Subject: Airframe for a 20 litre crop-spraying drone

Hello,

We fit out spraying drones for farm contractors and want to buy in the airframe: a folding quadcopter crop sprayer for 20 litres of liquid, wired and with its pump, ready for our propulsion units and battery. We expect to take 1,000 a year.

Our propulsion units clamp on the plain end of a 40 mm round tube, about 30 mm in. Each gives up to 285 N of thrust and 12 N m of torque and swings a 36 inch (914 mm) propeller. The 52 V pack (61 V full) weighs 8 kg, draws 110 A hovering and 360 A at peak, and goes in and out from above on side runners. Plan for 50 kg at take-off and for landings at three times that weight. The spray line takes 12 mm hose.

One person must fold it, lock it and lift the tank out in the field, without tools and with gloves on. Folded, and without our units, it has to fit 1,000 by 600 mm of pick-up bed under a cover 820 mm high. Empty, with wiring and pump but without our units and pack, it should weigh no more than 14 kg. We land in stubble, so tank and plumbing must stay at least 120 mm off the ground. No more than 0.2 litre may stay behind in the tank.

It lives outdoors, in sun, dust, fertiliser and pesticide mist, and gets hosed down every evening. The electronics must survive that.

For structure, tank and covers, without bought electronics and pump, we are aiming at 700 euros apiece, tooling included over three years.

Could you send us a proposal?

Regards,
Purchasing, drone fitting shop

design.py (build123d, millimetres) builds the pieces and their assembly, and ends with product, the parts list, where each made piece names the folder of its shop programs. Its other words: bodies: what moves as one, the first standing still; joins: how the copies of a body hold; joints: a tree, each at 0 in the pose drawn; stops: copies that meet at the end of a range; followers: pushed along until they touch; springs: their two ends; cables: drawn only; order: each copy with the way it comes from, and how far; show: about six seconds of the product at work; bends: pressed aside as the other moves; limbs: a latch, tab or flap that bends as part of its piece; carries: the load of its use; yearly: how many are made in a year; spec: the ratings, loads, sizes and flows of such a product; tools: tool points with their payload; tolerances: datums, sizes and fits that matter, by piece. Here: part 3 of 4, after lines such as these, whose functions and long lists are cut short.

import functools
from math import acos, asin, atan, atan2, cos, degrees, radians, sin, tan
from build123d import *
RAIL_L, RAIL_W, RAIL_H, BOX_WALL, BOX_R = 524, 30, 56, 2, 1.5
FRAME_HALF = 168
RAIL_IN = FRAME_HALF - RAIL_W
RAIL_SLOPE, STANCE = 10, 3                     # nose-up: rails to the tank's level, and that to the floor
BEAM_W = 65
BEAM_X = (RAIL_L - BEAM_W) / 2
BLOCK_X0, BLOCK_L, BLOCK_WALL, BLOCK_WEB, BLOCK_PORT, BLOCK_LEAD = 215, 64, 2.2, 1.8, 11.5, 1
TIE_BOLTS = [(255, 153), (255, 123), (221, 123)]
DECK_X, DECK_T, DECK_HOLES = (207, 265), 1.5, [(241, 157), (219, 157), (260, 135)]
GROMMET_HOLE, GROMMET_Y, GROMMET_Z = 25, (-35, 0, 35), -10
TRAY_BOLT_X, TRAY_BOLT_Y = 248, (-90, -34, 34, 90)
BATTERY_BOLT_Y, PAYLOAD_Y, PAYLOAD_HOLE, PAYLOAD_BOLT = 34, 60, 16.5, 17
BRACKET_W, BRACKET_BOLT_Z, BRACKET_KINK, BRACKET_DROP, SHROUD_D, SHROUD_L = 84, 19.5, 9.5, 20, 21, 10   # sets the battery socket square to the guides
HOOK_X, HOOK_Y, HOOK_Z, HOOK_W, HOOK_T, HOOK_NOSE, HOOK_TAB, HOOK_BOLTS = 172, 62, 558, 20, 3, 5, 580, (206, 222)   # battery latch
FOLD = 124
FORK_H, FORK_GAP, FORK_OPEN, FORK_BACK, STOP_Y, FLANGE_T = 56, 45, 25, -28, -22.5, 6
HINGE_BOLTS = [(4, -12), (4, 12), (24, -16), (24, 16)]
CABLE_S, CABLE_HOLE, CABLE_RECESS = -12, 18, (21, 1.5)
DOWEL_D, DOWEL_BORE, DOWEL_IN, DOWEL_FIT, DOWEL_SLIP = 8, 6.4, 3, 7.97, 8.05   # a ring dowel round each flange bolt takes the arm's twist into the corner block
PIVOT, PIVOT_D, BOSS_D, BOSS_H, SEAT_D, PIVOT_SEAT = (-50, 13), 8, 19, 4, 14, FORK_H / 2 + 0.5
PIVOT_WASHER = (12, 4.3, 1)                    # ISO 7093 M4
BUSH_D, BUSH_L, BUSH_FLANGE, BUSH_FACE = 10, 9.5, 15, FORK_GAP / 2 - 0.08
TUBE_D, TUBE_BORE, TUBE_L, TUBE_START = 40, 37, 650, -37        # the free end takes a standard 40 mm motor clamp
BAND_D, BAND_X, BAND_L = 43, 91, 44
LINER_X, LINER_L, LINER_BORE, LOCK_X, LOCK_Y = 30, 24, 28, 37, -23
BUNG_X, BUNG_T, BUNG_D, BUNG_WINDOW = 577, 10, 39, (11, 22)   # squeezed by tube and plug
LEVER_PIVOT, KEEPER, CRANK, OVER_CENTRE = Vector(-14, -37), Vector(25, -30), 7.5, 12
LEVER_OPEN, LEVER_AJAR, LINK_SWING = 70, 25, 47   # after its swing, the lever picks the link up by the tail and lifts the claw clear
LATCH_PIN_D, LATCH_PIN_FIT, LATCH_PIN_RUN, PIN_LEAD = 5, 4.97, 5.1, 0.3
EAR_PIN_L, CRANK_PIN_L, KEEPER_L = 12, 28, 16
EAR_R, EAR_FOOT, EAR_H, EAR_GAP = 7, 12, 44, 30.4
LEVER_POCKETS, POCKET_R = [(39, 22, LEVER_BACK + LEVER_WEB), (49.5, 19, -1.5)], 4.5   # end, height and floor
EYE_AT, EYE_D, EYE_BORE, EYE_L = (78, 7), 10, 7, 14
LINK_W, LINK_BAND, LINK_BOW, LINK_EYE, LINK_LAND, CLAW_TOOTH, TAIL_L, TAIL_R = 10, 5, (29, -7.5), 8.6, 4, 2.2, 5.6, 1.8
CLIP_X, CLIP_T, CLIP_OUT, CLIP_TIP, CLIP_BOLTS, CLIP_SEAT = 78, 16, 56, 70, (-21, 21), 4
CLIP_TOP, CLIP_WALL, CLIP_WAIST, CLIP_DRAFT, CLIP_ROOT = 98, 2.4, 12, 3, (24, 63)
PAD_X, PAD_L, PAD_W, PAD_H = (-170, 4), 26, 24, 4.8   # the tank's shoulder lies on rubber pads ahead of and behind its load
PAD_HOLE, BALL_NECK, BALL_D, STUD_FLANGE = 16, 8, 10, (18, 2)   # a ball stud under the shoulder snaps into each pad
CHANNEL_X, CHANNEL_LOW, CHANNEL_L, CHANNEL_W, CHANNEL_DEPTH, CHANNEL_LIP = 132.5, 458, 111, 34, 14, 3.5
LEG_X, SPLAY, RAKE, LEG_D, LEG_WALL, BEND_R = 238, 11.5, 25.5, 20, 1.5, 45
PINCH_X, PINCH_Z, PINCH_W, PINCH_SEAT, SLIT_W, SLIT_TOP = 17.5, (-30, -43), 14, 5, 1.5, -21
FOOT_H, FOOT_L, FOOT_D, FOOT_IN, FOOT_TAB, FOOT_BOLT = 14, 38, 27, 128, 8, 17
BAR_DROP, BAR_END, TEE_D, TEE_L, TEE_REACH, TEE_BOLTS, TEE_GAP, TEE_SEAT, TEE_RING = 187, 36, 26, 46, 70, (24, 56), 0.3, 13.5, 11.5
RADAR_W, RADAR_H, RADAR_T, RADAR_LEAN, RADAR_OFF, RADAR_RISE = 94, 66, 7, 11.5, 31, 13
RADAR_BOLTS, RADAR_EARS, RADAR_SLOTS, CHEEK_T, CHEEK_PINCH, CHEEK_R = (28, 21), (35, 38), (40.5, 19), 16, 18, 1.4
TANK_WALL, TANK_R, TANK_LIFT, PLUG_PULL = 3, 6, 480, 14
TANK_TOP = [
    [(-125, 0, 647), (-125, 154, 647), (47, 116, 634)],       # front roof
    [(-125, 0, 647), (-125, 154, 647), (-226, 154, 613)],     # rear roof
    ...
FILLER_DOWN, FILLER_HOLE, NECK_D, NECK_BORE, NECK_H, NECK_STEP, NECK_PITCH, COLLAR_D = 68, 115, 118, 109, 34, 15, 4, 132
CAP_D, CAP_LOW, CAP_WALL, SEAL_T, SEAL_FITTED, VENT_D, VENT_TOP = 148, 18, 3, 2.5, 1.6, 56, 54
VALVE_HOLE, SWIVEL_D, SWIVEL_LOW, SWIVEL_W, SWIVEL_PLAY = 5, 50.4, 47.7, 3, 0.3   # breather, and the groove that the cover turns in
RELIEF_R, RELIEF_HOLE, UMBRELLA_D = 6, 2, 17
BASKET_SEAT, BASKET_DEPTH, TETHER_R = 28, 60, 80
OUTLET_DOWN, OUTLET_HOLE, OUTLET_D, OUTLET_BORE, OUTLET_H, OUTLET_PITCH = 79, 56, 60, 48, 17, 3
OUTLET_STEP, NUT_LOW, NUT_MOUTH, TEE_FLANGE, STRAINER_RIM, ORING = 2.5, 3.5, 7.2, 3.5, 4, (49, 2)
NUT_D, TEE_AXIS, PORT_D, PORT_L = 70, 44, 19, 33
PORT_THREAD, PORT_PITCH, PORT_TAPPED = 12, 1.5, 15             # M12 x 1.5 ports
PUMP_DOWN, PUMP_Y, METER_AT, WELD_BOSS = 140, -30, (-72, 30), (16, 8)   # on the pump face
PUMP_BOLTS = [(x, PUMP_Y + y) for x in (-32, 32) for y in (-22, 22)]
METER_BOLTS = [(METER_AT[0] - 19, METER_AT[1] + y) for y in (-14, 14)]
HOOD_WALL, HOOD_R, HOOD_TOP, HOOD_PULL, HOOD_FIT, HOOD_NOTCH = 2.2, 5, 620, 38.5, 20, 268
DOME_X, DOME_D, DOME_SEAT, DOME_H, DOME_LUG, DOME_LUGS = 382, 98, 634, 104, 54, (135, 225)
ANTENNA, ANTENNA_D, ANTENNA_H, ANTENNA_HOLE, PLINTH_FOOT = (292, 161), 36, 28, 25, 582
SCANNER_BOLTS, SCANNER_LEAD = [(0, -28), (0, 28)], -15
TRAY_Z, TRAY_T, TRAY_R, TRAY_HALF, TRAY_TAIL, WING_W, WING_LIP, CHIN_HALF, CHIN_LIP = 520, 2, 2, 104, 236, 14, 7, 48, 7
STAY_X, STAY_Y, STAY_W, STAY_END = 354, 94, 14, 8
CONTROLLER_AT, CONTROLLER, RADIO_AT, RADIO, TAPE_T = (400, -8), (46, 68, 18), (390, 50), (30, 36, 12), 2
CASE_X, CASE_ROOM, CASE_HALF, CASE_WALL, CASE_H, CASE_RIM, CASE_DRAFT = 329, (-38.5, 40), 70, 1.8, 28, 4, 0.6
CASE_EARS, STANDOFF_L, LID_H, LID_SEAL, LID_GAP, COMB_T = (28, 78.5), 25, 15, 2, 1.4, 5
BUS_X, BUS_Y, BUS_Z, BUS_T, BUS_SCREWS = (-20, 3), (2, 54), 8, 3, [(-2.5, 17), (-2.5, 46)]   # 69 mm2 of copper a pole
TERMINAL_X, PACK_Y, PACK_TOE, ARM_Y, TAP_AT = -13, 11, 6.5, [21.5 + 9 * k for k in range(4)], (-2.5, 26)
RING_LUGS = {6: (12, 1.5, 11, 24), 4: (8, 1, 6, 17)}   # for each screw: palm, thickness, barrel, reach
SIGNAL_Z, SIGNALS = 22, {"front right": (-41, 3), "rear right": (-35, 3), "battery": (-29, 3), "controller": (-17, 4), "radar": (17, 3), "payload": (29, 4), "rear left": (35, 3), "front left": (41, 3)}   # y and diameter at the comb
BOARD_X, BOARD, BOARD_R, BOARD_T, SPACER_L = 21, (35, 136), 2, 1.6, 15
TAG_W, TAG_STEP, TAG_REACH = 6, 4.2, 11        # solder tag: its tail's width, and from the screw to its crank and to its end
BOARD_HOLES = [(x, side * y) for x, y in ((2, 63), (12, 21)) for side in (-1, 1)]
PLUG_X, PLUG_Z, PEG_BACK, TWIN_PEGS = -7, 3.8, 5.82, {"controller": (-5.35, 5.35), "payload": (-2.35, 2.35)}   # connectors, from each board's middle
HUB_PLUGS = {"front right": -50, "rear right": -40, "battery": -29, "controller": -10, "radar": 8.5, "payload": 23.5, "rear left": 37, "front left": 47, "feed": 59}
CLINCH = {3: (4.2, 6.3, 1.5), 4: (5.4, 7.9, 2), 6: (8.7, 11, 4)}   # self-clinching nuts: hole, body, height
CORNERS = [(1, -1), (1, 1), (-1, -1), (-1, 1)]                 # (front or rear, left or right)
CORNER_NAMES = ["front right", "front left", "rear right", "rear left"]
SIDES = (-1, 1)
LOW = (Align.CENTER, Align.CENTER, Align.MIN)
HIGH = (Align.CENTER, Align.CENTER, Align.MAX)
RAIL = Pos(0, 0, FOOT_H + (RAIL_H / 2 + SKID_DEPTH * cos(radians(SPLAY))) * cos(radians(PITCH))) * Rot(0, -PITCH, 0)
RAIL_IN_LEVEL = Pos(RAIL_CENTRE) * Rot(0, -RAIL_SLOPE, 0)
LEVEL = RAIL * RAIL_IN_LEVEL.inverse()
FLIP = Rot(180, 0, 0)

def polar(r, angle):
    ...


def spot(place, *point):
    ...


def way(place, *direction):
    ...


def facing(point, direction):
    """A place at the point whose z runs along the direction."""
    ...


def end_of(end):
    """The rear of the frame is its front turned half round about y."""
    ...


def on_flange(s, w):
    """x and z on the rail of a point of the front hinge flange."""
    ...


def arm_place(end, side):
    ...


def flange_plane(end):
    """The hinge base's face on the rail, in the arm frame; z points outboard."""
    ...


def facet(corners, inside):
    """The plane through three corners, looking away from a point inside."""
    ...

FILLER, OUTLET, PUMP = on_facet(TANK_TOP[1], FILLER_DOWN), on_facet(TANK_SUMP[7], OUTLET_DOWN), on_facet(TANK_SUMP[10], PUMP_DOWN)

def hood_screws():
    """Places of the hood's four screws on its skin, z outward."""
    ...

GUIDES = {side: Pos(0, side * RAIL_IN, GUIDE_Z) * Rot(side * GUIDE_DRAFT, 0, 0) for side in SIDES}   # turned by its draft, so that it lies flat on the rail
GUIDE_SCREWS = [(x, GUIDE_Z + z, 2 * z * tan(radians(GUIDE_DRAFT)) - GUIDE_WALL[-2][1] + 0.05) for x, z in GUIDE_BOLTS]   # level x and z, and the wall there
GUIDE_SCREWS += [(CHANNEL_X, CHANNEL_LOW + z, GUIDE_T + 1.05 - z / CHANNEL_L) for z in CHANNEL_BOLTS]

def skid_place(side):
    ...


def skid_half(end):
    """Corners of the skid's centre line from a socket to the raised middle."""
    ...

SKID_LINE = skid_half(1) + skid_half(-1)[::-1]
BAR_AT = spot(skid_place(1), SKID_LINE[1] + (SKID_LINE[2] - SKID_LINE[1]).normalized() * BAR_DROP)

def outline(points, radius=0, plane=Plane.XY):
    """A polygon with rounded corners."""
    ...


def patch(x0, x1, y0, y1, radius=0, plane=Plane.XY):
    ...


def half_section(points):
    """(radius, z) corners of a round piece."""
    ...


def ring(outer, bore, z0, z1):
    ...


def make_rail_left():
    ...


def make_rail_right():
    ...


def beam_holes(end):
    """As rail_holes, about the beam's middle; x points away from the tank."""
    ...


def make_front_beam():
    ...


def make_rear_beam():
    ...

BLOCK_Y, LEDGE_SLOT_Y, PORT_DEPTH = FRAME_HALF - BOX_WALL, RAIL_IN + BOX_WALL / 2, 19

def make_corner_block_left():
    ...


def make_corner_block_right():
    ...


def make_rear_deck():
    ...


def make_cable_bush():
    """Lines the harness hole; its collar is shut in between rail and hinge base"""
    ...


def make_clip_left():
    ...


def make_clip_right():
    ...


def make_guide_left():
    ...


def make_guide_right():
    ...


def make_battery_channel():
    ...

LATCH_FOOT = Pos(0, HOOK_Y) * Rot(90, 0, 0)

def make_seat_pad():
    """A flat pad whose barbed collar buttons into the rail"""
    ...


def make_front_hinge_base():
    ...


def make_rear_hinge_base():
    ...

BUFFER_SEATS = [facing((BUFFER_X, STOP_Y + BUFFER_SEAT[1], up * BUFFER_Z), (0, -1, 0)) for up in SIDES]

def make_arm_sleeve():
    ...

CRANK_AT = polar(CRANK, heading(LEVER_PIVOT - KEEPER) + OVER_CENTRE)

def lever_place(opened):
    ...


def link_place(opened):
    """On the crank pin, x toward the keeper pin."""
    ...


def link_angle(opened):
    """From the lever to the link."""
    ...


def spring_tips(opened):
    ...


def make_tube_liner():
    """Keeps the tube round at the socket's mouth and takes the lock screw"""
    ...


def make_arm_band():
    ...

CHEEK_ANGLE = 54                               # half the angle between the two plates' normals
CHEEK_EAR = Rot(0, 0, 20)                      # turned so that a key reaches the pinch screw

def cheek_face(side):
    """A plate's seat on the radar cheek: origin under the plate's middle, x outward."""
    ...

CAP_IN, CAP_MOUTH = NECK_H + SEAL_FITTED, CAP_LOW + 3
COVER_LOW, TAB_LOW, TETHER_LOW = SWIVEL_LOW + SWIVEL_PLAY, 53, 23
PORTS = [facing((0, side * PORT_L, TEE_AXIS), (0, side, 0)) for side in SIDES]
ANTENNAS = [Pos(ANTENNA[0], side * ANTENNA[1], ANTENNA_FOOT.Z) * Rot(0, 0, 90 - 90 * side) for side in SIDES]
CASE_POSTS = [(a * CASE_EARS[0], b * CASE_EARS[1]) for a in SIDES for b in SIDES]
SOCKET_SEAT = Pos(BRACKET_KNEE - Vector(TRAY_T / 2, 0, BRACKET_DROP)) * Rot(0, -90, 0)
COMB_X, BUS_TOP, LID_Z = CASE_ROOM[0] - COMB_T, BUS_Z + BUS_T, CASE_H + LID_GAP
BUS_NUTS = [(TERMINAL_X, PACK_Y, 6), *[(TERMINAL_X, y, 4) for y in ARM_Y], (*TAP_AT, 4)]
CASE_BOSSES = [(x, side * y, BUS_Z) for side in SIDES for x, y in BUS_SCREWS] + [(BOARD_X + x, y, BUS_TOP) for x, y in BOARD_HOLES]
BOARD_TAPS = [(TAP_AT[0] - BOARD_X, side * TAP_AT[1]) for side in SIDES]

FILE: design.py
def bare_board(*plugs):
    """With the holes for its screws, and for the pegs of its Micro-Fit 3.0 sockets."""
    with BuildPart() as part:
        with BuildSketch():
            RectangleRounded(*BOARD, BOARD_R)
            with Locations(*BOARD_HOLES):
                Circle(1.6, mode=Mode.SUBTRACT)
            with Locations(*[(PLUG_X - PEG_BACK, HUB_PLUGS[name] + y) for name in plugs for y in TWIN_PEGS.get(name, [0])]):
                Circle(1.5, mode=Mode.SUBTRACT)
        extrude(amount=BOARD_T)
    return part.part


def make_hub_board():
    """The upper of the two stacked boards."""
    return bare_board(*HUB_PLUGS)


def make_power_board():
    """Two solder tags feed it from the bus bars, which it does not touch; the motors' current does not pass through it."""
    return bare_board("feed")


def block(length, width, height, radius=3):
    with BuildPart() as part:
        extrude(patch(-length / 2, length / 2, -width / 2, width / 2, radius), height)
    return part.part


def make_damping_pad():
    """Adhesive foam under the controller and the radio"""
    return block(28, 28, TAPE_T)


# ---- Bought parts
def screw(d, length, head, height, key, crown):
    """Socket or recess head on z = 0, shank toward -z."""
    with BuildPart() as part:
        Cylinder(head / 2, height, align=LOW)
        fillet(part.edges().sort_by(Axis.Z)[-1], crown)
        Cylinder(d / 2, length, align=HIGH)
        chamfer(part.edges().sort_by(Axis.Z)[0], d / 8)
        with BuildSketch(Plane.XY.offset(height)):
            if key:
                RegularPolygon(key / 2, 6, major_radius=False)
            else:
                with PolarLocations(0, 2, angular_range=180):
                    Rectangle(d, 0.7)
        extrude(amount=-0.55 * height, mode=Mode.SUBTRACT)
    return part.part


def cap_screw(d, length):
    head, key = {3: (5.5, 2.5), 4: (7, 3), 5: (8.5, 4), 6: (10, 5)}[d]
    return screw(d, length, head, d, key, d / 10)


def button_screw(d, length):
    return screw(d, length, 1.9 * d, 0.55 * d, (d + 1) / 2, 0.45 * d)


def nut(d, flats, height, collar=0):
    with BuildPart() as part:
        with BuildSketch():
            RegularPolygon(flats / 2, 6, major_radius=False)
        extrude(amount=height)
        if collar:
            Cylinder(0.47 * flats, collar, align=LOW)
        Hole(d / 2)
    return part.part


def turned(points):
    with BuildPart() as part:
        revolve(half_section(points), Axis.Z)
    return part.part


def clinch_nut(d):
    shank, body, height = CLINCH[d]
    return turned([(d / 2, -0.9), (shank / 2, -0.9), (shank / 2, 0), (body / 2, 0), (body / 2, height), (d / 2, height)])


def ring_lug(d):
    """Crimped on its lead, which leaves toward -x."""
    palm, t, barrel_d, reach = RING_LUGS[d]
    with BuildPart() as part:
        Cylinder(palm / 2, t, align=LOW)
        extrude(patch(-palm / 2 - 6, 0, -0.4 * barrel_d, 0.4 * barrel_d), t)
        with Locations(facing((-reach, 0, barrel_d / 2), (1, 0, 0))):
            Cylinder(barrel_d / 2 - 0.1, reach - palm / 2 - 2, align=LOW)
        Hole(d / 2 + 0.2)
    return part.part


def make_solder_tag():
    """Bolted flat on a bus bar; its cranked tail is soldered to a pad on top of the power board."""
    palm, t = RING_LUGS[4][:2]
    with BuildPart() as part:
        Cylinder(palm / 2, t, align=LOW)
        tail = [(0, 0), (TAG_STEP + t, 0), (TAG_STEP + t, BOARD_T), (TAG_REACH, BOARD_T), (TAG_REACH, BOARD_T + t), (TAG_STEP, BOARD_T + t), (TAG_STEP, t), (0, t)]
        extrude(outline(tail, 0.3, Plane.XZ), TAG_W / 2, both=True)
        Hole(2.2)
    return part.part


def make_pivot_bush():
    r = BUSH_D / 2 + 0.02
    return turned([(PIVOT_D / 2, 0), (BUSH_FLANGE / 2, 0), (BUSH_FLANGE / 2, -1), (r, -1), (r, -BUSH_L), (PIVOT_D / 2, -BUSH_L)])


def dowel(length):
    r = LATCH_PIN_D / 2
    return turned([(0, 0), (r - 0.5, 0), (r, 0.5), (r, length - 0.5), (r - 0.5, length), (0, length)])


def make_hinge_dowel():
    r, bore, length = DOWEL_D / 2, DOWEL_BORE / 2, 2 * DOWEL_IN + BOX_WALL
    return turned([(bore, 0), (r - 0.3, 0), (r, 0.3), (r, length - 0.3), (r - 0.3, length), (bore, length)])


def make_breather():
    """Its duckbill lets air in as the pump draws the tank down, and its umbrella lets warmed air out through the cap's relief holes"""
    r, t = VALVE_HOLE / 2 + 0.25, CAP_WALL
    return turned([(1.5, 0.9), (4, 0.9), (UMBRELLA_D / 2, 0.4), (UMBRELLA_D / 2, 0), (r, 0), (r, -t), (r + 0.4, -t - 0.2), (r - 0.5, -t - 2), (0.6, -12), (0, -12), (0, -11), (1.5, -t - 2)])


def make_grommet():
    r, t = GROMMET_HOLE / 2, BOX_WALL
    return turned([(r - 2, 1.5), (r + 1, 1.5), (r + 1, 0), (r, 0), (r, -t), (r + 1, -t), (r, -t - 1.5), (r - 2, -t - 1.5)])


def make_tank_stud():
    neck, ball, low, flange, t = BALL_NECK / 2, BALL_D / 2, -PAD_H - BOX_WALL - 1.7, STUD_FLANGE[0] / 2, STUD_FLANGE[1]
    return turned([(0, 0), (flange, 0), (flange, -t), (neck + 1, -t), (neck, -t - 1), (neck, low), (ball, low - 1.2), (ball, low - 2.2), (neck - 1.5, low - 5.5), (0, low - 5.5)])


PLUG_KEY = 4.5


def make_battery_socket():
    with BuildPart() as part:
        add(block(36, 2 * BATTERY_BOLT_Y + 14, 4))
        add(block(36, 54, 22))
        Cylinder(SHROUD_D / 2, SHROUD_L, align=HIGH)   # shroud that takes the leads through the beam's wall
        with Locations((12, 0, 13)):           # slots for the pack's blades, open upward
            with GridLocations(0, 9, 1, 5):
                Box(30, 2, 12, mode=Mode.SUBTRACT)
        with GridLocations(0, 2 * BATTERY_BOLT_Y, 1, 2):
            Hole(2.25)
    return part.part


def make_payload_socket():
    with BuildPart() as part:
        add(block(22, 2 * PAYLOAD_BOLT + 10, 4))
        add(ring(16, 0, -14, 10))
        with BuildSketch():
            Circle(6)
            add(patch(PLUG_KEY, 7, -7, 7), mode=Mode.SUBTRACT)
        extrude(amount=10, mode=Mode.SUBTRACT)
        with GridLocations(0, 2 * PAYLOAD_BOLT, 1, 2):
            Hole(2.25)
    return part.part


def make_payload_plug():
    with BuildPart() as part:
        add(turned([(0, 0), (5.95, 0), (5.95, 10), (9, 10), (9, 26), (4, 36), (0, 36)]))
        extrude(patch(PLUG_KEY - 0.05, 7, -7, 7), 10, mode=Mode.SUBTRACT)
    return part.part


def make_drain_plug():
    return screw(PORT_THREAD, 12, 17, 3, 6, 0.8)


def make_scanner():
    with BuildPart() as part:
        Cylinder(41, 104, align=LOW)
        fillet(part.edges().sort_by(Axis.Z)[-1], 8)
        with Locations(*SCANNER_BOLTS):
            Cylinder(1.5, 8, align=LOW, mode=Mode.SUBTRACT)
    return part.part


PUMP_HEAD, PUMP_AXIS, PUMP_PORT, METER_AXIS, METER_PORT = -42, 26, 40, 14, 32


def make_pump():
    with BuildPart() as part:
        add(block(76, 56, 3))
        with Locations(facing((0, PUMP_HEAD, PUMP_AXIS), (0, 1, 0))):
            Cylinder(24, 84, align=LOW)
        with Locations((0, PUMP_HEAD, 2)):
            add(block(48, 28, 48, 6))
        with Locations(facing((0, PUMP_HEAD, PUMP_AXIS), (1, 0, 0))):
            Cylinder(8, 2 * PUMP_PORT)
        with Locations(*[(x, y - PUMP_Y) for x, y in PUMP_BOLTS]):
            Hole(2.25)
    return part.part


def make_flow_meter():
    with BuildPart() as part:
        add(block(26, 40, 26))
        extrude(patch(-24, 0, -20, 20, 3), 3)
        with Locations(facing((0, 0, METER_AXIS), (0, 1, 0))):
            Cylinder(8, 2 * METER_PORT)
        with Locations(*[(x - METER_AT[0], y - METER_AT[1]) for x, y in METER_BOLTS]):
            Hole(2.25)
    return part.part


def make_weld_boss():
    r, h = WELD_BOSS[0] / 2, WELD_BOSS[1]
    return turned([(0, -h), (r, -h), (r, 2 - h), (5.5, 0), (2, 0), (2, 1 - h), (0, 1 - h)])


def make_hose_elbow():
    with BuildPart() as part:
        Cylinder(PORT_THREAD / 2, 12, align=HIGH)
        Cylinder(9, 19, align=LOW)
        with Locations(facing((0, 0, 10), (1, 0, 0))):
            Cylinder(8, 20, align=LOW)
            Cylinder(4, 20, align=LOW, mode=Mode.SUBTRACT)
        add(ring(8.4, 0, -12, 15), mode=Mode.SUBTRACT)
    return part.part


def make_outlet_filter():
    with BuildPart() as part:
        add(turned([(20, 0), (OUTLET_BORE / 2, 0), (OUTLET_BORE / 2, -STRAINER_RIM), (21.5, -STRAINER_RIM), (15, -40), (0, -40), (0, -38.5), (13.8, -38.5), (20, -STRAINER_RIM)]))
        with Locations((0, 0, -21)):
            with PolarLocations(18, 12):
                Box(14, 1.2, 30, mode=Mode.SUBTRACT)
    return part.part


# ---- Where each copy stands. z of a fastener's place is the way it comes from.
ARMS = [arm_place(*c) for c in CORNERS]
FLANGES = [arm * flange_plane(end).location for arm, (end, _) in zip(ARMS, CORNERS)]
UPRIGHT = [Rot(90 - 90 * end * side, 0, 0) for end, side in CORNERS]
PIVOTS = [arm * Pos(*PIVOT) * up for arm, up in zip(ARMS, UPRIGHT)]
OPENED = [LEVER_AJAR, 0, 0, 0]
LEVERS, LINKS = ([arm * place(opened) for arm, opened in zip(ARMS, OPENED)] for place in (lever_place, link_place))
ALONG_X = Rot(0, 90, 0)

BEAMS = {end: RAIL * end_of(end) * Pos(BEAM_X, 0) for end in SIDES}
CLIPS = {side: [RAIL * end_of(end) * Plane((CLIP_X - CLIP_T / 2, side * FRAME_HALF, 0), x_dir=(0, side, 0), z_dir=(side, 0, 0)).location for end in (1, -1)] for side in SIDES}
CLIP_NUTS = [RAIL * facing((end * CLIP_X, side * FRAME_HALF, z), (0, side, 0)) for end, side in CORNERS for z in CLIP_BOLTS]
GUIDE_NUTS = [LEVEL * facing((x, side * RAIL_IN, z), (0, -side, 0)) for side in SIDES for x, z, _ in GUIDE_SCREWS]
TRAY_NUTS = [RAIL * Pos(TRAY_BOLT_X, y, -RAIL_H / 2) * FLIP for y in TRAY_BOLT_Y]
STAY_NUTS = [RAIL * Pos(TRAY_BOLT_X, side * STAY_Y, RAIL_H / 2) for side in SIDES]
STAY_FEET = [LEVEL * Pos(STAY_X, side * STAY_Y, TRAY_Z) for side in SIDES]
BATTERY = LEVEL * SOCKET_SEAT
BATTERY_NUTS = [BATTERY * Pos(0, side * BATTERY_BOLT_Y) for side in SIDES]
BRACKET_NUTS = [BEAMS[1] * facing((-BEAM_W / 2, side * BATTERY_BOLT_Y, BRACKET_BOLT_Z), (-1, 0, 0)) for side in SIDES]
HOOK_NUTS = [RAIL * Pos(x, HOOK_Y, -RAIL_H / 2) * FLIP for x in HOOK_BOLTS]
PAYLOAD = BEAMS[-1] * Pos(0, PAYLOAD_Y, RAIL_H / 2)
PAYLOAD_NUTS = [PAYLOAD * Pos(0, side * PAYLOAD_BOLT) for side in SIDES]
LEGS = [RAIL * Pos(end * LEG_X, side * RAIL_IN, -RAIL_H / 2) * Rot(side * SPLAY, 0, 0) * Rot(0, 0, 90 - 90 * end) for end, side in CORNERS]


def foot_place(end, side):
    toe, heel = (spot(skid_place(side), p) for p in skid_half(end)[2:4])
    return Plane(toe + (heel - toe).normalized() * FOOT_IN, x_dir=(toe - heel) * end * side, z_dir=(0, 0, 1)).location


def tee_place(side):
    leg, inward = way(skid_place(side), SKID_LINE[1] - SKID_LINE[2]), Vector(0, -side, 0)
    return Plane((BAR_AT.X, side * BAR_AT.Y, BAR_AT.Z), x_dir=inward, z_dir=inward.cross(leg)).location


FEET, TEES = [foot_place(*c) for c in CORNERS], [tee_place(side) for side in SIDES]
TEE_HOLES = [tee * Pos(x, 0) * Rot(90 + 90 * side, 0, 0) for side, tee in zip(SIDES, TEES) for x in TEE_BOLTS]
BAR = Plane((BAR_AT.X, 0, BAR_AT.Z), x_dir=way(TEES[0], 0, 0, 1), z_dir=(0, 1, 0)).location
RADAR = Pos(BAR.position) * Rot(90, 0, 0) * Rot(0, 0, STANCE + RADAR_LEAN - CHEEK_ANGLE)
CHEEKS = [RADAR * turn * Pos(0, 0, RADAR_BOLTS[0] - CHEEK_T / 2 - 1) for turn in (Location(), FLIP)]
PLATES = [RADAR * cheek_face(side) * ALONG_X for side in (1, -1)]
PLATE_HOLES = [plate * Pos(a * RADAR_BOLTS[0], b * RADAR_BOLTS[1]) for plate in PLATES for a in SIDES for b in SIDES]
MOUNTS = [Pos(x, side * (FRAME_HALF - RAIL_W / 2), RAIL_H / 2) for side in SIDES for x in PAD_X]
UNDERSIDE = facet(TANK_TOP[-2], (-100, 0, 580))
CASE = LEVEL * Pos(CASE_X, 0, TRAY_Z)
POWER_TOP = CASE * Pos(BOARD_X, 0, BUS_TOP + BOARD_T)
TAGS = [POWER_TOP * Pos(*p, -BOARD_T) for p in BOARD_TAPS]
HUB_TOP = POWER_TOP * Pos(0, 0, SPACER_L + BOARD_T)
PACK_LUGS = [CASE * Pos(TERMINAL_X, side * PACK_Y, BUS_TOP) * Rot(0, 0, side * PACK_TOE) for side in SIDES]
ARM_LUGS = [CASE * Pos(TERMINAL_X, side * y, BUS_TOP) for side in SIDES for y in ARM_Y]
MOUTH, DRAIN, PUMP_FACE, DOME = LEVEL * FILLER, LEVEL * OUTLET, LEVEL * PUMP * Pos(0, 0, WELD_BOSS[1]), LEVEL * Pos(DOME_X, 0, DOME_SEAT)
SCANNER = LEVEL * Pos(DOME_X, 0, HOOD_TOP + HOOD_WALL)
ELBOW = LEVEL * Plane(spot(OUTLET, 0, PORT_L, TEE_AXIS), x_dir=(-5, 0, -2), z_dir=(0, 1, 0)).location
PLACES = {
    "Rail right": [RAIL], "Rail left": [RAIL], "Front beam": [BEAMS[1]], "Rear beam": [BEAMS[-1]],
    "Corner block right": [RAIL * end_of(end) for end in (1, -1)], "Corner block left": [RAIL * end_of(end) for end in (1, -1)],
    "Rear deck": [RAIL * Pos(0, 0, RAIL_H / 2)],
    "Tie bolt": [RAIL * Pos(end * x, side * y, RAIL_H / 2 + DECK_T * (end < 0)) for end, side in CORNERS for x, y in TIE_BOLTS],
    "Rivet nut": CLIP_NUTS + GUIDE_NUTS + TRAY_NUTS + STAY_NUTS + BRACKET_NUTS + HOOK_NUTS + PAYLOAD_NUTS,
    "Grommet": [BEAMS[1] * facing(p, -Vector(inward)) for p, inward, d in beam_holes(1) if d == GROMMET_HOLE and p[0] > 0],
    "Clip right": CLIPS[-1], "Clip left": CLIPS[1], "Clip screw": [p * Pos(0, 0, CLIP_SEAT) for p in CLIP_NUTS],
    "Guide right": [LEVEL * GUIDES[-1]], "Guide left": [LEVEL * GUIDES[1]], "Battery channel": [LEVEL * Pos(CHANNEL_X, side * RAIL_IN, CHANNEL_LOW) * Rot(0, 0, 90 - 90 * side) for side in SIDES],
    "Guide screw": [p * Pos(0, 0, wall) for p, (_, _, wall) in zip(GUIDE_NUTS, 2 * GUIDE_SCREWS)],
    "Seat pad": [RAIL * p for p in MOUNTS], "Tank stud": [LEVEL * facing(UNDERSIDE.intersect(Axis(RAIL_IN_LEVEL * p)), -UNDERSIDE.z_dir) for p in MOUNTS],
    "Front hinge base": ARMS[:2], "Rear hinge base": ARMS[2:], "Cable bush": [p * Pos(CABLE_S, 0) for p in FLANGES],
    "Hinge bolt": [p * Pos(s, w, FLANGE_T) for p in FLANGES for s, w in HINGE_BOLTS],
    "Hinge dowel": [p * Pos(s, w, -BOX_WALL - DOWEL_IN) for p in FLANGES for s, w in HINGE_BOLTS],
    "Arm sleeve": ARMS, "Arm tube": [p * Pos(TUBE_START, 0) * ALONG_X for p in ARMS], "Tube liner": [p * Pos(LINER_X, 0) * ALONG_X for p in ARMS],
    "Arm band": [p * Pos(BAND_X, 0) * ALONG_X for p in ARMS], "Lock screw": [p * facing((LOCK_X, LOCK_Y, 0), (0, -1, 0)) for p in ARMS],
    "Keeper pin": [p * Pos(KEEPER) * Pos(0, 0, -KEEPER_L / 2) for p in ARMS], "Stop buffer": [p * seat for p in ARMS for seat in BUFFER_SEATS],
    "Plug bung": [p * Pos(BUNG_X, 0) * ALONG_X for p in ARMS], "Motor plug": [p * Pos(BUNG_X, 0) * ALONG_X for p in ARMS],
    "Pivot bush": [p * turn * Pos(0, 0, BUSH_FACE) for p in PIVOTS for turn in (Location(), FLIP)],
    "Pivot pin": [p * Pos(0, 0, PIVOT_SEAT) for p in PIVOTS], "Pivot washer": [p * FLIP * Pos(0, 0, PIVOT_SEAT) for p in PIVOTS],
    "Pivot screw": [p * FLIP * Pos(0, 0, PIVOT_SEAT + PIVOT_WASHER[2]) for p in PIVOTS],
    "Latch lever": LEVERS, "Lever eye": [p * Pos(*EYE_AT) for p in LEVERS], "Ear pin": [p * Pos(LEVER_PIVOT) * turn * Pos(0, 0, EAR_H / 2 - EAR_PIN_L) for p in ARMS for turn in (Location(), FLIP)],
    "Crank pin": [p * Pos(CRANK_AT) * Pos(0, 0, -CRANK_PIN_L / 2) for p in LEVERS], "Link spacer": [p * Pos(CRANK_AT) * Pos(0, 0, -LEVER_POCKETS[0][1] / 2) for p in LEVERS],
    "Latch link": LINKS, "Link spring": LINKS[1:], "Link spring ajar": LINKS[:1],
    "Leg socket A": LEGS[1:3], "Leg socket B": LEGS[::3],
    "Pinch screw": [leg * facing((-PINCH_X, end * side * PINCH_SEAT, z), (0, end * side, 0)) for leg, (end, side) in zip(LEGS, CORNERS) for z in PINCH_Z],
    "Skid": [skid_place(side) for side in SIDES], "Foot": FEET,
    "Foot screw": [p * facing((0, FOOT_TAB / 2, FOOT_BOLT), (0, 1, 0)) for p in FEET], "Foot nut": [p * Pos(0, -FOOT_TAB / 2, FOOT_BOLT) * Rot(90, 0, 0) for p in FEET],
    "Crossbar": [BAR], "Tee half A": TEES, "Tee half B": [p * FLIP for p in TEES],
    "Tee screw": [p * Pos(0, 0, TEE_SEAT) for p in TEE_HOLES], "Tee nut": [p * FLIP * Pos(0, 0, TEE_SEAT) for p in TEE_HOLES],
    "Radar cheek": CHEEKS, "Radar plate": PLATES,
    "Cheek screw": [p * CHEEK_EAR * facing((-CHEEK_PINCH, 5, CHEEK_T / 2), (0, 1, 0)) for p in CHEEKS], "Cheek nut": [p * CHEEK_EAR * facing((-CHEEK_PINCH, -5, CHEEK_T / 2), (0, -1, 0)) for p in CHEEKS],
    "Plate screw": [p * Pos(0, 0, 3) for p in PLATE_HOLES], "Plate nut": [p * FLIP * Pos(0, 0, 3.1) for p in PLATE_HOLES],
    "Socket bracket": [BATTERY], "Bracket nut": [p * FLIP * Pos(0, 0, TRAY_T) for p in BATTERY_NUTS], "Bracket screw": [p * Pos(0, 0, TRAY_T) for p in BRACKET_NUTS] + [p * Pos(0, 0, HOOK_T) for p in HOOK_NUTS],
    "Battery socket": [BATTERY], "Battery screw": [p * Pos(0, 0, 4) for p in BATTERY_NUTS], "Battery latch": [LEVEL * LATCH_FOOT],
    "Socket screw": [p * Pos(0, 0, 4) for p in PAYLOAD_NUTS], "Payload socket": [PAYLOAD], "Payload plug": [PAYLOAD],
    "Tray": [LEVEL], "Tray screw": [p * Pos(0, 0, TRAY_T) for p in TRAY_NUTS],
    "Tray stay": [LEVEL * Pos(0, side * STAY_Y) for side in SIDES], "Stay screw": [p * Pos(0, 0, TRAY_T) for p in STAY_NUTS + STAY_FEET], "Stay nut": [p * FLIP * Pos(0, 0, TRAY_T) for p in STAY_FEET],
    "Clinch nut": [LEVEL * p * FLIP * Pos(0, 0, HOOD_WALL + TRAY_T) for p in hood_screws()],
    "Standoff": [CASE * Pos(*p, -TRAY_T) for p in CASE_POSTS], "Case tub": [CASE], "Case insert": [CASE * Pos(p) for p in CASE_BOSSES],
    "Bus bar": [CASE * Pos(0, 0, BUS_TOP) * FLIP, CASE * Pos(0, 0, BUS_Z)], "Bus screw": [CASE * Pos(x, y, BUS_TOP) for x, y, z in CASE_BOSSES if z == BUS_Z],
    **{name: [CASE * Pos(x, side * y, BUS_Z) * FLIP for side in SIDES for x, y, d in BUS_NUTS if d == size] for name, size in (("Pack nut", 6), ("Terminal nut", 4))},
    "Pack lug": PACK_LUGS, "Pack screw": [p * Pos(0, 0, RING_LUGS[6][1]) for p in PACK_LUGS],
    "Arm lug": ARM_LUGS, "Solder tag": TAGS, "Terminal screw": [p * Pos(0, 0, RING_LUGS[4][1]) for p in ARM_LUGS + TAGS],
    "Power board": [POWER_TOP * Pos(0, 0, -BOARD_T)], "Spacer": [POWER_TOP * Pos(*p) for p in BOARD_HOLES],
    "Hub board": [HUB_TOP * Pos(0, 0, -BOARD_T)], "Board screw": [HUB_TOP * Pos(*p) for p in BOARD_HOLES],
    "Cable comb": [CASE * Plane.YZ.offset(COMB_X).location], "Lid seal": [CASE * Pos(0, 0, CASE_H)], "Case lid": [CASE * Pos(0, 0, LID_Z)], "Lid screw": [CASE * Pos(*p, LID_Z + CASE_WALL) for p in CASE_POSTS],
    "Damping pad": [LEVEL * Pos(*p, TRAY_Z) for p in [(CONTROLLER_AT[0], CONTROLLER_AT[1] + 17 * side) for side in SIDES] + [RADIO_AT]],
    "Flight controller": [LEVEL * Pos(*CONTROLLER_AT, TRAY_Z + TAPE_T)], "Radio": [LEVEL * Pos(*RADIO_AT, TRAY_Z + TAPE_T)],
    "Hood gasket": [LEVEL], "Hood": [LEVEL], "Hood screw": [LEVEL * p for p in hood_screws()],
    "Antenna cap": [LEVEL * p for p in ANTENNAS], "Antenna": [LEVEL * p * Pos(0, 0, ANTENNA_H - HOOD_WALL) * FLIP for p in ANTENNAS], "Plinth": [LEVEL],
    "Scanner": [SCANNER], "Scanner screw": [SCANNER * Pos(*p, -2 * HOOD_WALL) * FLIP for p in SCANNER_BOLTS],
    "Dome": [DOME], "Dome screw": [DOME * Pos(polar(DOME_LUG, a)) * Pos(0, 0, 2.5) for a in DOME_LUGS],
    "Tank": [LEVEL], "Filler neck": [MOUTH], "Filler basket": [MOUTH], "Filler cap": [MOUTH], "Cap seal": [MOUTH * Pos(0, 0, CAP_IN - SEAL_T)], "Vent cover": [MOUTH],
    "Breather": [MOUTH * Pos(0, 0, VENT_TOP)],
    "Outlet neck": [DRAIN], "Outlet filter": [DRAIN * Pos(0, 0, OUTLET_H)], "Outlet seal": [DRAIN * Pos(0, 0, OUTLET_H + 0.75)], "Outlet funnel": [DRAIN], "Outlet tee": [DRAIN], "Ring nut": [DRAIN],
    "Drain plug": [DRAIN * PORTS[0]], "Hose elbow": [ELBOW],
    "Weld boss": [PUMP_FACE * Pos(*p) for p in PUMP_BOLTS + METER_BOLTS], "Pump screw": [PUMP_FACE * Pos(*p, 3) for p in PUMP_BOLTS + METER_BOLTS],
    "Pump": [PUMP_FACE * Pos(0, PUMP_Y)], "Flow meter": [PUMP_FACE * Pos(*METER_AT)],
}


def make_spacer():
    with BuildPart() as part:
        with BuildSketch():
            RegularPolygon(2.75, 6, major_radius=False)
        extrude(amount=SPACER_L)
        Cylinder(1.5, 6, align=HIGH)
        add(ring(3, 0, SPACER_L - 8, SPACER_L), mode=Mode.SUBTRACT)
    return part.part


def copies(name, piece):
    return [place * piece for place in PLACES[name]]


def every(*names):
    return [f"{name}-{k + 1}" for name in names for k in range(len(PLACES[name]))]


def nth(k, *names):
    return [f"{name}-{k}" for name in names]


COATED, ANODISED, BLACK = "#1b1b1d paint", "#1b1b1d anodised", "#1a1a1c plastic"


def made(folder, material, finish, *threads):
    return {"folder": folder, "material": material, "finish": finish, **({"threads": threads} if threads else {})}


def fastener(name):
    """Screws in tapped metal go in with medium threadlocker, which is not listed as a join"""
    return {"bought": name, "material": "stainless steel 304", "finish": "blackened steel"}


def thread(d, pitch, z0, z1, male=False, at=(0, 0)):
    return {"male": male, "d": d, "pitch": pitch, "from": [*at, z0], "to": [*at, z1]}


def unit(name, material, grams, finish, *threads):
    return {"bought": name, "material": material, "grams": grams, "finish": finish, **({"threads": threads} if threads else {})}


# ---- What moves
BASES = every("Front hinge base", "Rear hinge base")
UP, RAIL_UP = way(LEVEL, 0, 0, 1), way(RAIL, 0, 0, 1)
BODIES, JOINTS, STOPS, JOINS, SPRINGS, FOLLOWERS, LIMBS = {"frame": ["Rail right-1"]}, [], [], [], [], [], []
LINK_SPRINGS, BUFFERED = every("Link spring ajar", "Link spring"), []
for k, (name, (end, side), arm, lever, link, opened, base, spring) in enumerate(zip(CORNER_NAMES, CORNERS, ARMS, LEVERS, LINKS, OPENED, BASES, LINK_SPRINGS), 1):
    bushes, buffers, ear_pins = ([f"{piece}-{2 * k - n}" for n in (1, 0)] for piece in ("Pivot bush", "Stop buffer", "Ear pin"))
    corner_block, swung = f"Corner block {name.split()[1]}-{1 if end > 0 else 2}", link_angle(opened) - link_angle(0)
    BODIES[f"{name} arm"] = nth(k, "Arm sleeve", "Arm tube", "Tube liner", "Arm band", "Keeper pin", "Lock screw", "Plug bung", "Motor plug") + bushes + buffers
    BODIES[f"{name} lever"] = nth(k, "Latch lever", "Lever eye", "Crank pin", "Link spacer")
    BODIES[f"{name} link"] = [f"Latch link-{k}", spring]
    # A folded arm is held by its clip instead of the claw
    JOINTS += [
        {"name": f"{name} fold", "type": "hinge", "on": "frame", "moves": f"{name} arm", "at": spot(arm, *PIVOT), "axis": way(arm, 0, 0, 1), "range": [0, FOLD],
         "after": {f"{name} latch": LEVER_OPEN - opened}, "holds_by": nth(k, "Latch link", "Keeper pin")},
        {"name": f"{name} latch", "type": "hinge", "on": "frame", "moves": f"{name} lever", "at": lever.position, "axis": way(arm, 0, 0, -1), "range": [-opened, LEVER_OPEN - opened],
         "holds_by": "hand" if opened else nth(k, "Latch link", "Keeper pin")},
        {"name": f"{name} claw", "type": "hinge", "on": f"{name} lever", "moves": f"{name} link", "at": link.position, "axis": way(arm, 0, 0, 1), "range": [-swung, LINK_SWING - swung]}]
    FOLLOWERS += [{"joint": f"{name} claw", "between": nth(k, "Latch link", "Keeper pin"), "toward": 1}]
    clip, jaw = f"Clip {name.split()[1]}-{1 if end > 0 else 2}", CLIPS[side][end < 0]
    LIMBS += [{"name": f"{name} jaw", "of": clip, "box": [(0, CLIP_ROOT[1], -CLIP_T - 1), (CLIP_TIP + 1, CLIP_TOP + 1, CLIP_T + 1)], "at": spot(jaw, *CLIP_ROOT, side * CLIP_T / 2),
               "axis": way(jaw, 0, 0, 1), "range": [0, 3]}]
    FOLLOWERS += [{"joint": f"{name} jaw", "between": [clip, f"Arm band-{k}"], "toward": -1}]
    hooked, seated = spring_tips(opened)
    SPRINGS += [{"copy": spring, "from": [f"{name} link", spot(link, hooked)], "to": [f"{name} lever", spot(link, seated)]}]
    STOPS += [{"joint": f"{name} fold", "at": 0, "between": [f"Arm sleeve-{k}", base]}, {"joint": f"{name} latch", "at": LEVER_OPEN - opened, "between": [f"Latch lever-{k}", base]},
              {"joint": f"{name} latch", "at": -opened, "between": nth(k, "Latch lever", "Arm tube")}]
    BUFFERED += [[buffer, base] for buffer in buffers]
    JOINS += [[corner_block, tube, "glue"] for tube in (f"Rail {name.split()[1]}-1", "Front beam-1" if end > 0 else "Rear beam-1")] + [[f"Hinge dowel-{4 * k - n}", corner_block, "press"] for n in range(4)]
    JOINS += [[*nth(k, "Arm tube", other), "glue"] for other in ("Arm sleeve", "Tube liner", "Arm band")] + [[bush, f"Arm sleeve-{k}", "press"] for bush in bushes]
    JOINS += [[*nth(k, "Plug bung", other), "press"] for other in ("Arm tube", "Motor plug")] + [[pin, base, "press"] for pin in ear_pins] + [[buffer, f"Arm sleeve-{k}", "glue"] for buffer in buffers]
    JOINS += [[*nth(k, pin, host), "press"] for pin, host in (("Keeper pin", "Arm sleeve"), ("Crank pin", "Latch lever"), ("Lever eye", "Latch lever"))]
    JOINS += [[f"Foot-{k}", f"Skid-{2 - k % 2}", "clamp"], [("Leg socket B-1", "Leg socket A-1", "Leg socket A-2", "Leg socket B-2")[k - 1], f"Skid-{2 - k % 2}", "clamp"]]
BODIES["tank"] = every("Tank", "Filler neck", "Filler basket", "Outlet neck", "Outlet filter", "Outlet seal", "Outlet funnel", "Outlet tee", "Ring nut", "Drain plug", "Hose elbow", "Weld boss", "Tank stud", "Pump", "Flow meter", "Pump screw")
BODIES["cap"], BODIES["cover"], BODIES["plug"] = every("Filler cap", "Cap seal", "Breather"), every("Vent cover"), every("Payload plug")
CAP_OFF = 360 * (NECK_H - CAP_MOUTH) / NECK_PITCH
JOINTS += [
    {"name": "payload plug", "type": "slide", "on": "frame", "moves": "plug", "at": PAYLOAD.position, "axis": way(PAYLOAD, 0, 0, 1), "range": [0, PLUG_PULL], "comes_out": True,
     "holds_by": every("Payload plug", "Payload socket")},   # once pulled, the plug leaves with the tank
    {"name": "tank lift", "type": "slide", "on": "frame", "moves": "tank", "at": spot(LEVEL, -80, 0, 520), "axis": UP, "range": [0, TANK_LIFT], "comes_out": True,
     "holds_by": "hand", "after": {"payload plug": PLUG_PULL}},   # seated, its four studs hold it down with 160 N; they pop out of their pads one end at a time
    {"name": "filler cap", "type": "screw", "on": "tank", "moves": "cap", "at": MOUTH.position, "axis": way(MOUTH, 0, 0, 1), "pitch": NECK_PITCH, "range": [0, CAP_OFF], "comes_out": True},
    {"name": "cover swivel", "type": "hinge", "on": "cap", "moves": "cover", "at": spot(MOUTH, 0, 0, COVER_LOW + 2), "axis": way(MOUTH, 0, 0, 1), "slack": True}]
STOPS += [{"joint": "tank lift", "at": 0, "between": ["Tank-1", "Seat pad-1"]}, {"joint": "payload plug", "at": 0, "between": every("Payload plug", "Payload socket")}]
RIVETED = 2 * (2 * ["Rail right-1"] + 2 * ["Rail left-1"]) + 4 * ["Rail right-1"] + 4 * ["Rail left-1"] + 10 * ["Front beam-1"] + 2 * ["Rear beam-1"]
JOINS += [[rivet, host, "crimp"] for rivet, host in zip(every("Rivet nut"), RIVETED)] + [[pad, host, "snap"] for pad, host in zip(every("Seat pad"), RIVETED)]
JOINS += [[c, "Front beam-1", "snap"] for c in every("Grommet")] + [[c, "Tray-1", "press"] for c in every("Clinch nut", "Standoff")]
JOINS += [[c, "Socket bracket-1", "press"] for c in every("Bracket nut")] + [[c, "Case tub-1", "press"] for c in every("Case insert", "Cable comb")] + [["Lid seal-1", "Case tub-1", "glue"]]
JOINS += [[c, f"Bus bar-{1 + 2 * k // len(PLACES[name])}", "press"] for name in ("Pack nut", "Terminal nut") for k, c in enumerate(every(name))]
JOINS += [[pad, host, "glue"] for pad, top in zip(every("Damping pad"), every("Flight controller", "Flight controller", "Radio")) for host in ("Tray-1", top)]
JOINS += [[cap, other, "glue"] for cap, c in zip(every("Antenna cap"), every("Antenna")) for other in ("Hood-1", c)] + [[c, "Crossbar-1", "clamp"] for c in every("Radar cheek")] + [[c, "Tank-1", "weld"] for c in every("Filler neck", "Outlet neck", "Weld boss", "Tank stud")]
JOINS += [[*nth(1, a, b), how] for a, b, how in [("Hood gasket", "Front beam", "glue"), ("Breather", "Filler cap", "snap"), ("Filler basket", "Filler neck", "rests"), ("Outlet tee", "Outlet funnel", "weld")]]
JOINS += [[tag, "Power board-1", "solder"] for tag in every("Solder tag")]
JOINS += [["Cap seal-1", "Filler cap-1", "press"]]   # it lies in the thread's relief, kept there by the crests


# ---- Order of assembly
def put(name, k=1, local=(0, 0, 1), travel=70, **more):
    """A step for one copy, which comes from a direction of its own place."""
    return {"put": [f"{name}-{k}"], "from": way(PLACES[name][k - 1], *local), "travel": travel, **more}


def put_all(name, local=(0, 0, 1), travel=25):
    return [put(name, k + 1, local, travel) for k in range(len(PLACES[name]))]


def group(name, steps, direction, travel):
    return [{"group": name, "steps": steps}, {"put": [f"@{name}"], "from": direction, "travel": travel}]


DOWN, LEFT, RIGHT = (0, 0, -1), (0, 1, 0), (0, -1, 0)
DOWELLED = {side: [put("Hinge dowel", 4 * k + n + 1, travel=15) for k, corner in enumerate(CORNERS) if corner[1] == side for n in range(4)] for side in SIDES}   # the dowels locate each block in its rail
ORDER = [put("Rail right"), *put_all("Corner block right", (1, 0, 0), 70), *DOWELLED[-1], put("Front beam", 1, LEFT), put("Rear beam", 1, LEFT),
         *group("left side", [put("Rail left"), *put_all("Corner block left", (1, 0, 0), 70), *DOWELLED[1]], LEFT, 70), put("Rear deck"),
         *put_all("Leg socket A", DOWN), *put_all("Leg socket B", DOWN), *put_all("Tie bolt", travel=70), *put_all("Rivet nut"), *put_all("Grommet"), put("Payload socket"),
         *put_all("Socket screw"), *group("inlet", [put("Socket bracket"), *put_all("Bracket nut"), put("Battery socket"), *put_all("Battery screw")], way(BATTERY, 0, 0, 1), 30),
         put("Battery latch", 1, (-1, -1, 0), 20), *put_all("Bracket screw"), put("Guide right", 1, LEFT), put("Guide left", 1, RIGHT), *put_all("Battery channel", RIGHT), *put_all("Guide screw", travel=40), *put_all("Seat pad"),
         *put_all("Clip right", (1, 0, 0)), *put_all("Clip left", (1, 0, 0)), *put_all("Clip screw", travel=85)]
for k, (name, side) in enumerate(zip(("right", "left"), SIDES), 1):
    ORDER += group(f"{name} skid", [put("Skid", k), *[{"put": [f"Foot-{n}"], "along": f"Skid-{k}"} for n in (k, k + 2)]], way(skid_place(side), 0, -1, 0), 60)
ORDER += [*put_all("Pinch screw"), *put_all("Foot screw"), *put_all("Foot nut"), put("Tee half B", 1), put("Tee half A", 2),
         *group("radar bar", [put("Crossbar"), *put_all("Radar cheek", travel=150), *[{"put": [c], "from": way(p, 0, 0, 1), "travel": 20} for c, p in zip(every("Cheek nut"), CHEEKS)],
                               *put_all("Cheek screw"), *put_all("Plate nut", travel=2), *put_all("Radar plate"), *put_all("Plate screw")], way(BAR, 1, 0, 0), 120),
         put("Tee half A", 1), put("Tee half B", 2), *put_all("Tee screw", travel=40), *put_all("Tee nut")]
for k, (name, arm, flange, base, spring) in enumerate(zip(CORNER_NAMES, ARMS, FLANGES, BASES, LINK_SPRINGS), 1):
    ORDER += [put("Cable bush", k), {"put": [base], "from": way(flange, 0, 0, 1), "travel": 40}] + [put("Hinge bolt", 4 * k - n, travel=30) for n in range(4)]
    ORDER += group(f"{name} boom", [put("Arm tube", k), put("Tube liner", k, DOWN, 110), put("Arm band", k, DOWN, 190), put("Arm sleeve", k, (-1, 0, 0), 90), put("Lock screw", k), put("Keeper pin", k, travel=35),
                                    put("Stop buffer", 2 * k - 1, travel=10), put("Stop buffer", 2 * k, travel=10),
                                    put("Pivot bush", 2 * k - 1), put("Pivot bush", 2 * k), put("Plug bung", k, travel=90), put("Motor plug", k, travel=100)], way(arm, 1, 0, 0), 80)
    ORDER += [put("Pivot pin", k, travel=80), put("Pivot washer", k, travel=20), put("Pivot screw", k, travel=20)]
    claw = group(f"{name} claw", [put("Latch link", k), {"put": [spring], "from": way(arm, 0, 0, 1), "travel": 10}], way(LEVERS[k - 1], *LEFT), 30)
    ORDER += [{"group": f"{name} latch", "steps": [put("Latch lever", k), put("Lever eye", k, travel=20), put("Link spacer", k, LEFT, 30), *claw, put("Crank pin", k, travel=35)]},
              {"put": [f"@{name} latch"], "path": [way(arm, LINK_LAND / 2, 0, 0), way(arm, 0, -30, 0)]}, put("Ear pin", 2 * k - 1, travel=20), put("Ear pin", 2 * k, travel=20)]
BARS = [step for k, pole in enumerate(("minus bar", "plus bar"))
        for step in group(pole, [put("Bus bar", k + 1), put("Pack nut", k + 1), *[put("Terminal nut", 5 * k + n + 1) for n in range(5)]], UP, 40)]
ORDER += group("avionics", [put("Tray"), *put_all("Clinch nut", travel=6), *put_all("Standoff", DOWN, 35), put("Case tub"), *put_all("Case insert"), *BARS, *put_all("Bus screw"),
                            *group("power stage", [put("Power board"), *put_all("Solder tag")], way(POWER_TOP, 0, 0, 1), 70),
                            *put_all("Spacer"), put("Hub board"), *put_all("Board screw"), *put_all("Damping pad"), put("Flight controller"), put("Radio")], -RAIL_UP, 110)
ORDER += [*put_all("Tray screw"), *put_all("Tray stay", travel=70), *put_all("Stay screw"), *put_all("Stay nut"), put("Cable comb", 1, LEFT, 40), *put_all("Pack lug"), *put_all("Arm lug"),
          *put_all("Pack screw", travel=35), *put_all("Terminal screw", travel=35), put("Lid seal"), put("Case lid"), *put_all("Lid screw"), put("Hood gasket")]
ORDER += group("nose", [put("Hood"), *put_all("Antenna cap"), *put_all("Antenna", travel=45), put("Plinth"), put("Scanner"), *put_all("Scanner screw"), put("Dome", travel=110), *put_all("Dome screw")], way(LEVEL * Rot(0, -HOOD_FIT, 0), 1, 0, 0), 280)
ORDER += put_all("Hood screw")
ORDER += group("payload", [put("Tank"), put("Filler neck"), put("Outlet neck"), *put_all("Weld boss"), *put_all("Tank stud", DOWN), put("Outlet filter"), put("Outlet seal"),
                           *group("outlet", [put("Outlet funnel"), put("Ring nut"), put("Outlet tee")], way(DRAIN, 0, 0, 1), 40), put("Drain plug"), put("Hose elbow"), put("Pump"), put("Flow meter"), *put_all("Pump screw"), put("Filler basket"),
                           *group("lid", [put("Filler cap"), put("Cap seal", 1, DOWN), put("Breather"), put("Vent cover")], way(MOUTH, 0, 0, 1), 40)], UP, TANK_LIFT) + [put("Payload plug", travel=20)]

# ---- Harness
# 52 V pack (60.9 V full; the customer's, with its own fuse and protection board; 110 A hovering, 360 A peak) -> battery socket -> two 25 mm2 leads -> M6 ring lugs on the bus bars, plus on the left.
# Bus bars: M4 ring lugs (28 A, 90 A peak) -> a 10 AWG pair through each hinge -> motor plug; two bolted tabs -> power board.
#   Ring lugs and signal plugs pass the 15 mm cable bush, so each arm's finished harness is drawn in on a cord, and comes out with its arm.
# Power board, behind two 2 A fuses that break 1500 A: 52 V -> pump; through a diode and a hold-up capacitor, 12 V 1 A -> flight controller and a second 12 V 1 A -> radar and flow meter;
#   the pack's voltage, divided by 21 -> flight controller.
# Hub board, with latching plugs: throttle -> a signal lead to each motor plug; supply and signals -> payload socket -> pump and flow meter;
#   CAN -> radar, and the pack's gauge at the battery socket. The flight controller feeds radio and antennas with 5 V.
# There is no stop button: the radio disarms the drives, and lifting the pack out isolates them.
# The signal leads' own plugs, and the braided sleeve round the leads at each hinge, are not drawn
def via(place, point, direction, body="frame"):
    return [body, spot(place, *point), way(place, *direction).normalized()]


def cable(d, finish, *through):
    return {"d": d, "finish": finish, "through": through}


RED, DARK, HOSE = "#b3201a plastic", "black rubber", "#2b2b2d plastic"
AFT, FORE, RISE = (-1, 0, 0), (1, 0, 0), (0, 0, 1)
XT90_POLE = 5.45
COIL_X, COIL_R, COIL_LEAD, COIL_TURNS = 130, 13, 90, 4   # loose turns in each tube store 126 mm: 27 for folding, the rest to draw the motor plug out
BEAM_END = BLOCK_Y - BLOCK_L - 8               # where the leads turn in behind a corner block


def plug_mouth(board, name, direction=AFT):
    return via(board, (-BOARD[0] / 2, HUB_PLUGS[name], PLUG_Z), direction)


def from_hub(name, to_beam=True):
    """A signal lead from its plug through the comb, and on through a grommet."""
    y = SIGNALS[name][0]
    middle = GROMMET_Y[2 * (y > 0)]
    return [plug_mouth(HUB_TOP, name), via(CASE, (COMB_X + COMB_T / 2, y, SIGNAL_Z), AFT)] + [via(RAIL, (RAIL_L / 2, middle + 0.7 * (y - middle), GROMMET_Z + 6), AFT)] * to_beam


def over_lid(name):
    y, r = SIGNALS[name][0], 15
    return [via(CASE, (COMB_X - r, y, SIGNAL_Z + r), RISE), *[via(CASE, (x, y, SIGNAL_Z + 2 * r), FORE) for x in (COMB_X, 30)]]


CABLES = []

for name, arm, (end, side) in zip(CORNER_NAMES, ARMS, CORNERS):
    corner, out, moving = RAIL * end_of(end), (0, side, 0), f"{name} arm"
    hole_x, hole_z = on_flange(CABLE_S, 0)
    for d, finish, lane in ((5, RED, 1), (5, DARK, -1), (3, DARK, 0)):
        dx, dz = (-1.5, 2.7 * lane) if lane else (3, 0)
        if lane:                               # the inner lugs of each bar serve the arms of the other side
            y, middle = lane * ARM_Y[2 * (lane == side) + (end > 0)], GROMMET_Y[1 + lane]
            route = [via(CASE, (x, y, BUS_TOP + RING_LUGS[4][2] / 2), AFT) for x in (TERMINAL_X - RING_LUGS[4][3], COMB_X + 1)]
            route += [via(RAIL, (RAIL_L / 2 - 1, middle + 0.57 * (y - middle), GROMMET_Z - 1), (-1, 0, 0.2))]
            route += [via(RAIL, (220 + 3 * end, 0, 3 + 3 * side), (-1, 3 * side, 0))] * (lane != side)
        else:
            route = from_hub(name)
        if end > 0:
            route += [via(RAIL, (hole_x + dx, side * BEAM_END, hole_z + dz), out)]
        else:
            z, y = 4 - hole_z + 5.2 * lane, side * (FRAME_HALF - RAIL_W / 2)
            route += [via(RAIL, (hole_x, side * BEAM_END, z), out), via(RAIL, (hole_x, side * 131, z), out), via(RAIL, (hole_x - 22, y, z), AFT),
                      via(RAIL, (-110, y, z), AFT), via(RAIL, (20 - hole_x - dx, side * (RAIL_IN + 7), -hole_z + dz), AFT)]
        w = dz * end * side
        route += [via(corner, (hole_x + dx, side * (FRAME_HALF - 3 * abs(lane)), hole_z + end * dz), out), via(arm, (PIVOT[0] - 4, 4 - dx, w), FORE, moving),
                  via(arm, (LINER_X + LINER_L, -dx, w), FORE, moving)]
        for third in range(3 * COIL_TURNS + 1):
            turned_arm = arm * Rot(120 * (third - lane * end * side) + 180, 0, 0)
            route += [via(turned_arm, (COIL_X + third * COIL_LEAD / 3, COIL_R, 0), (COIL_LEAD, 0, radians(360) * COIL_R), moving)]
        route += [via(arm, (BUNG_X, XT90_POLE * lane, 0), FORE, moving)]
        CABLES.append(cable(d, finish, *route))
for side, finish, lug in zip(SIDES, (DARK, RED), PACK_LUGS):
    CABLES.append(cable(9, finish, via(BATTERY, (0, side * 5, -SHROUD_L), DOWN), via(BEAMS[1], (BEAM_W / 2, side * 5, GROMMET_Z), FORE), via(lug, (-RING_LUGS[6][3], 0, RING_LUGS[6][2] / 2), FORE)))
    antenna, top = PLACES["Antenna"][side > 0], PLACES["Flight controller"][0]
    CABLES.append(cable(2, DARK, via(antenna, (0, 0, 40), RISE), via(LEVEL, (320, side * 100, 585), (1, -2 * side, 0)), via(top, (-12, side * 26, CONTROLLER[2]), DOWN)))
hole_x, middle = on_flange(CABLE_S, 0)[0], FRAME_HALF - RAIL_W / 2
pump, meter = PLACES["Pump"][0], PLACES["Flow meter"][0]
CABLES += [
    cable(2.5, DARK, plug_mouth(POWER_TOP, "feed"), via(POWER_TOP, (-BOARD[0] / 2 - (SPACER_L + BOARD_T) / 2, HUB_PLUGS["feed"], PLUG_Z + (SPACER_L + BOARD_T) / 2), RISE), plug_mouth(HUB_TOP, "feed", FORE)),
    cable(3, DARK, *from_hub("battery"), via(BATTERY, (7, 0, -SHROUD_L), RISE)),
    cable(4, DARK, *from_hub("controller", False), *over_lid("controller"), via(top, (-4, -9, CONTROLLER[2]), DOWN)),
    # The radar's lead has a loop, so that the hood lifts far enough to unplug it
    cable(3, DARK, *from_hub("radar", False), *over_lid("radar"), via(LEVEL, (385, -5, 585), RIGHT), via(LEVEL, (345, -32, 592), AFT), via(LEVEL, (320, -14, 596), LEFT), via(LEVEL, (345, 0, 598), FORE),
          via(SCANNER, (SCANNER_LEAD, 0, 0), RISE)),
    cable(2, DARK, via(PLACES["Radio"][0], (4, 0, RADIO[2]), RISE), via(top, (8, 24, CONTROLLER[2]), DOWN)),
    cable(4, DARK, *from_hub("payload"), via(RAIL, (hole_x, BEAM_END, 2), LEFT), via(RAIL, (hole_x, 131, 2), LEFT),
          via(RAIL, (hole_x - 22, middle, 2), AFT), via(RAIL, (22 - hole_x, middle, 12), AFT), via(RAIL, (-hole_x, 131, 12), RIGHT), via(RAIL, (-hole_x, BEAM_END + 4, 12), RIGHT), via(PAYLOAD, (0, 0, -14), RISE)),
    cable(5, DARK, via(PAYLOAD, (0, 0, 36), RISE, "plug"), via(pump, (0, PUMP_HEAD + 30, 50), DOWN, "tank")),
    cable(3, DARK, via(meter, (0, 0, 26), RISE, "tank"), via(pump, (-17, 25, PUMP_AXIS + 17), (1, 0, -1), "tank")),
    # Spray hoses: outlet to pump, pump to flow meter
    cable(12, HOSE, via(ELBOW, (20, 0, 10), FORE, "tank"), via(LEVEL, (0, 55, 180), AFT, "tank"), via(pump, (PUMP_PORT, PUMP_HEAD, PUMP_AXIS), AFT, "tank")),
    cable(12, HOSE, via(pump, (-PUMP_PORT, PUMP_HEAD, PUMP_AXIS), AFT, "tank"), via(pump, (-PUMP_PORT - 37, PUMP_HEAD + 37, PUMP_AXIS - 8), (0, 6, -1), "tank"),
          via(meter, (0, -METER_PORT, METER_AXIS), LEFT, "tank")),
    # Wire ring from the cap's strap to the neck
    *[cable(1.5, "steel", via(MOUTH, (-TETHER_R - 0.5, side * 3.5, TETHER_LOW + 2), (0, side, -0.6), "cover"), via(MOUTH, (-TETHER_R, side * 10, TETHER_LOW / 2 + 2), DOWN, "tank"),
            via(MOUTH, (2 - TETHER_R, side * 2, 3), (0, -side, -0.7), "tank")) for side in SIDES]]


def all_round(joint, value):
    return {f"{name} {joint}": value - opened * (joint == "latch") for name, opened in zip(CORNER_NAMES, OPENED)}


if __name__ == "__main__":
    assembly = Compound(children=[
        *copies("Rail right", make_rail_right()),  # Rail right
        *copies("Rail left", make_rail_left()),  # Rail left
        *copies("Front beam", make_front_beam()),  # Front beam
        *copies("Rear beam", make_rear_beam()),  # Rear beam
        *copies("Corner block right", make_corner_block_right()),  # Corner block right
        *copies("Corner block left", make_corner_block_left()),  # Corner block left
        *copies("Rear deck", make_rear_deck()),  # Rear deck
        *copies("Clip right", make_clip_right()),  # Clip right
        *copies("Clip left", make_clip_left()),  # Clip left
        *copies("Guide right", make_guide_right()),  # Guide right
        *copies("Guide left", make_guide_left()),  # Guide left
        *copies("Battery channel", make_battery_channel()),  # Battery channel
        *copies("Seat pad", make_seat_pad()),  # Seat pad
        *copies("Front hinge base", make_front_hinge_base()),  # Front hinge base
        *copies("Rear hinge base", make_rear_hinge_base()),  # Rear hinge base
        *copies("Cable bush", make_cable_bush()),  # Cable bush
        *copies("Arm sleeve", make_arm_sleeve()),  # Arm sleeve
        *copies("Tube liner", make_tube_liner()),  # Tube liner
        *copies("Arm band", make_arm_band()),  # Arm band
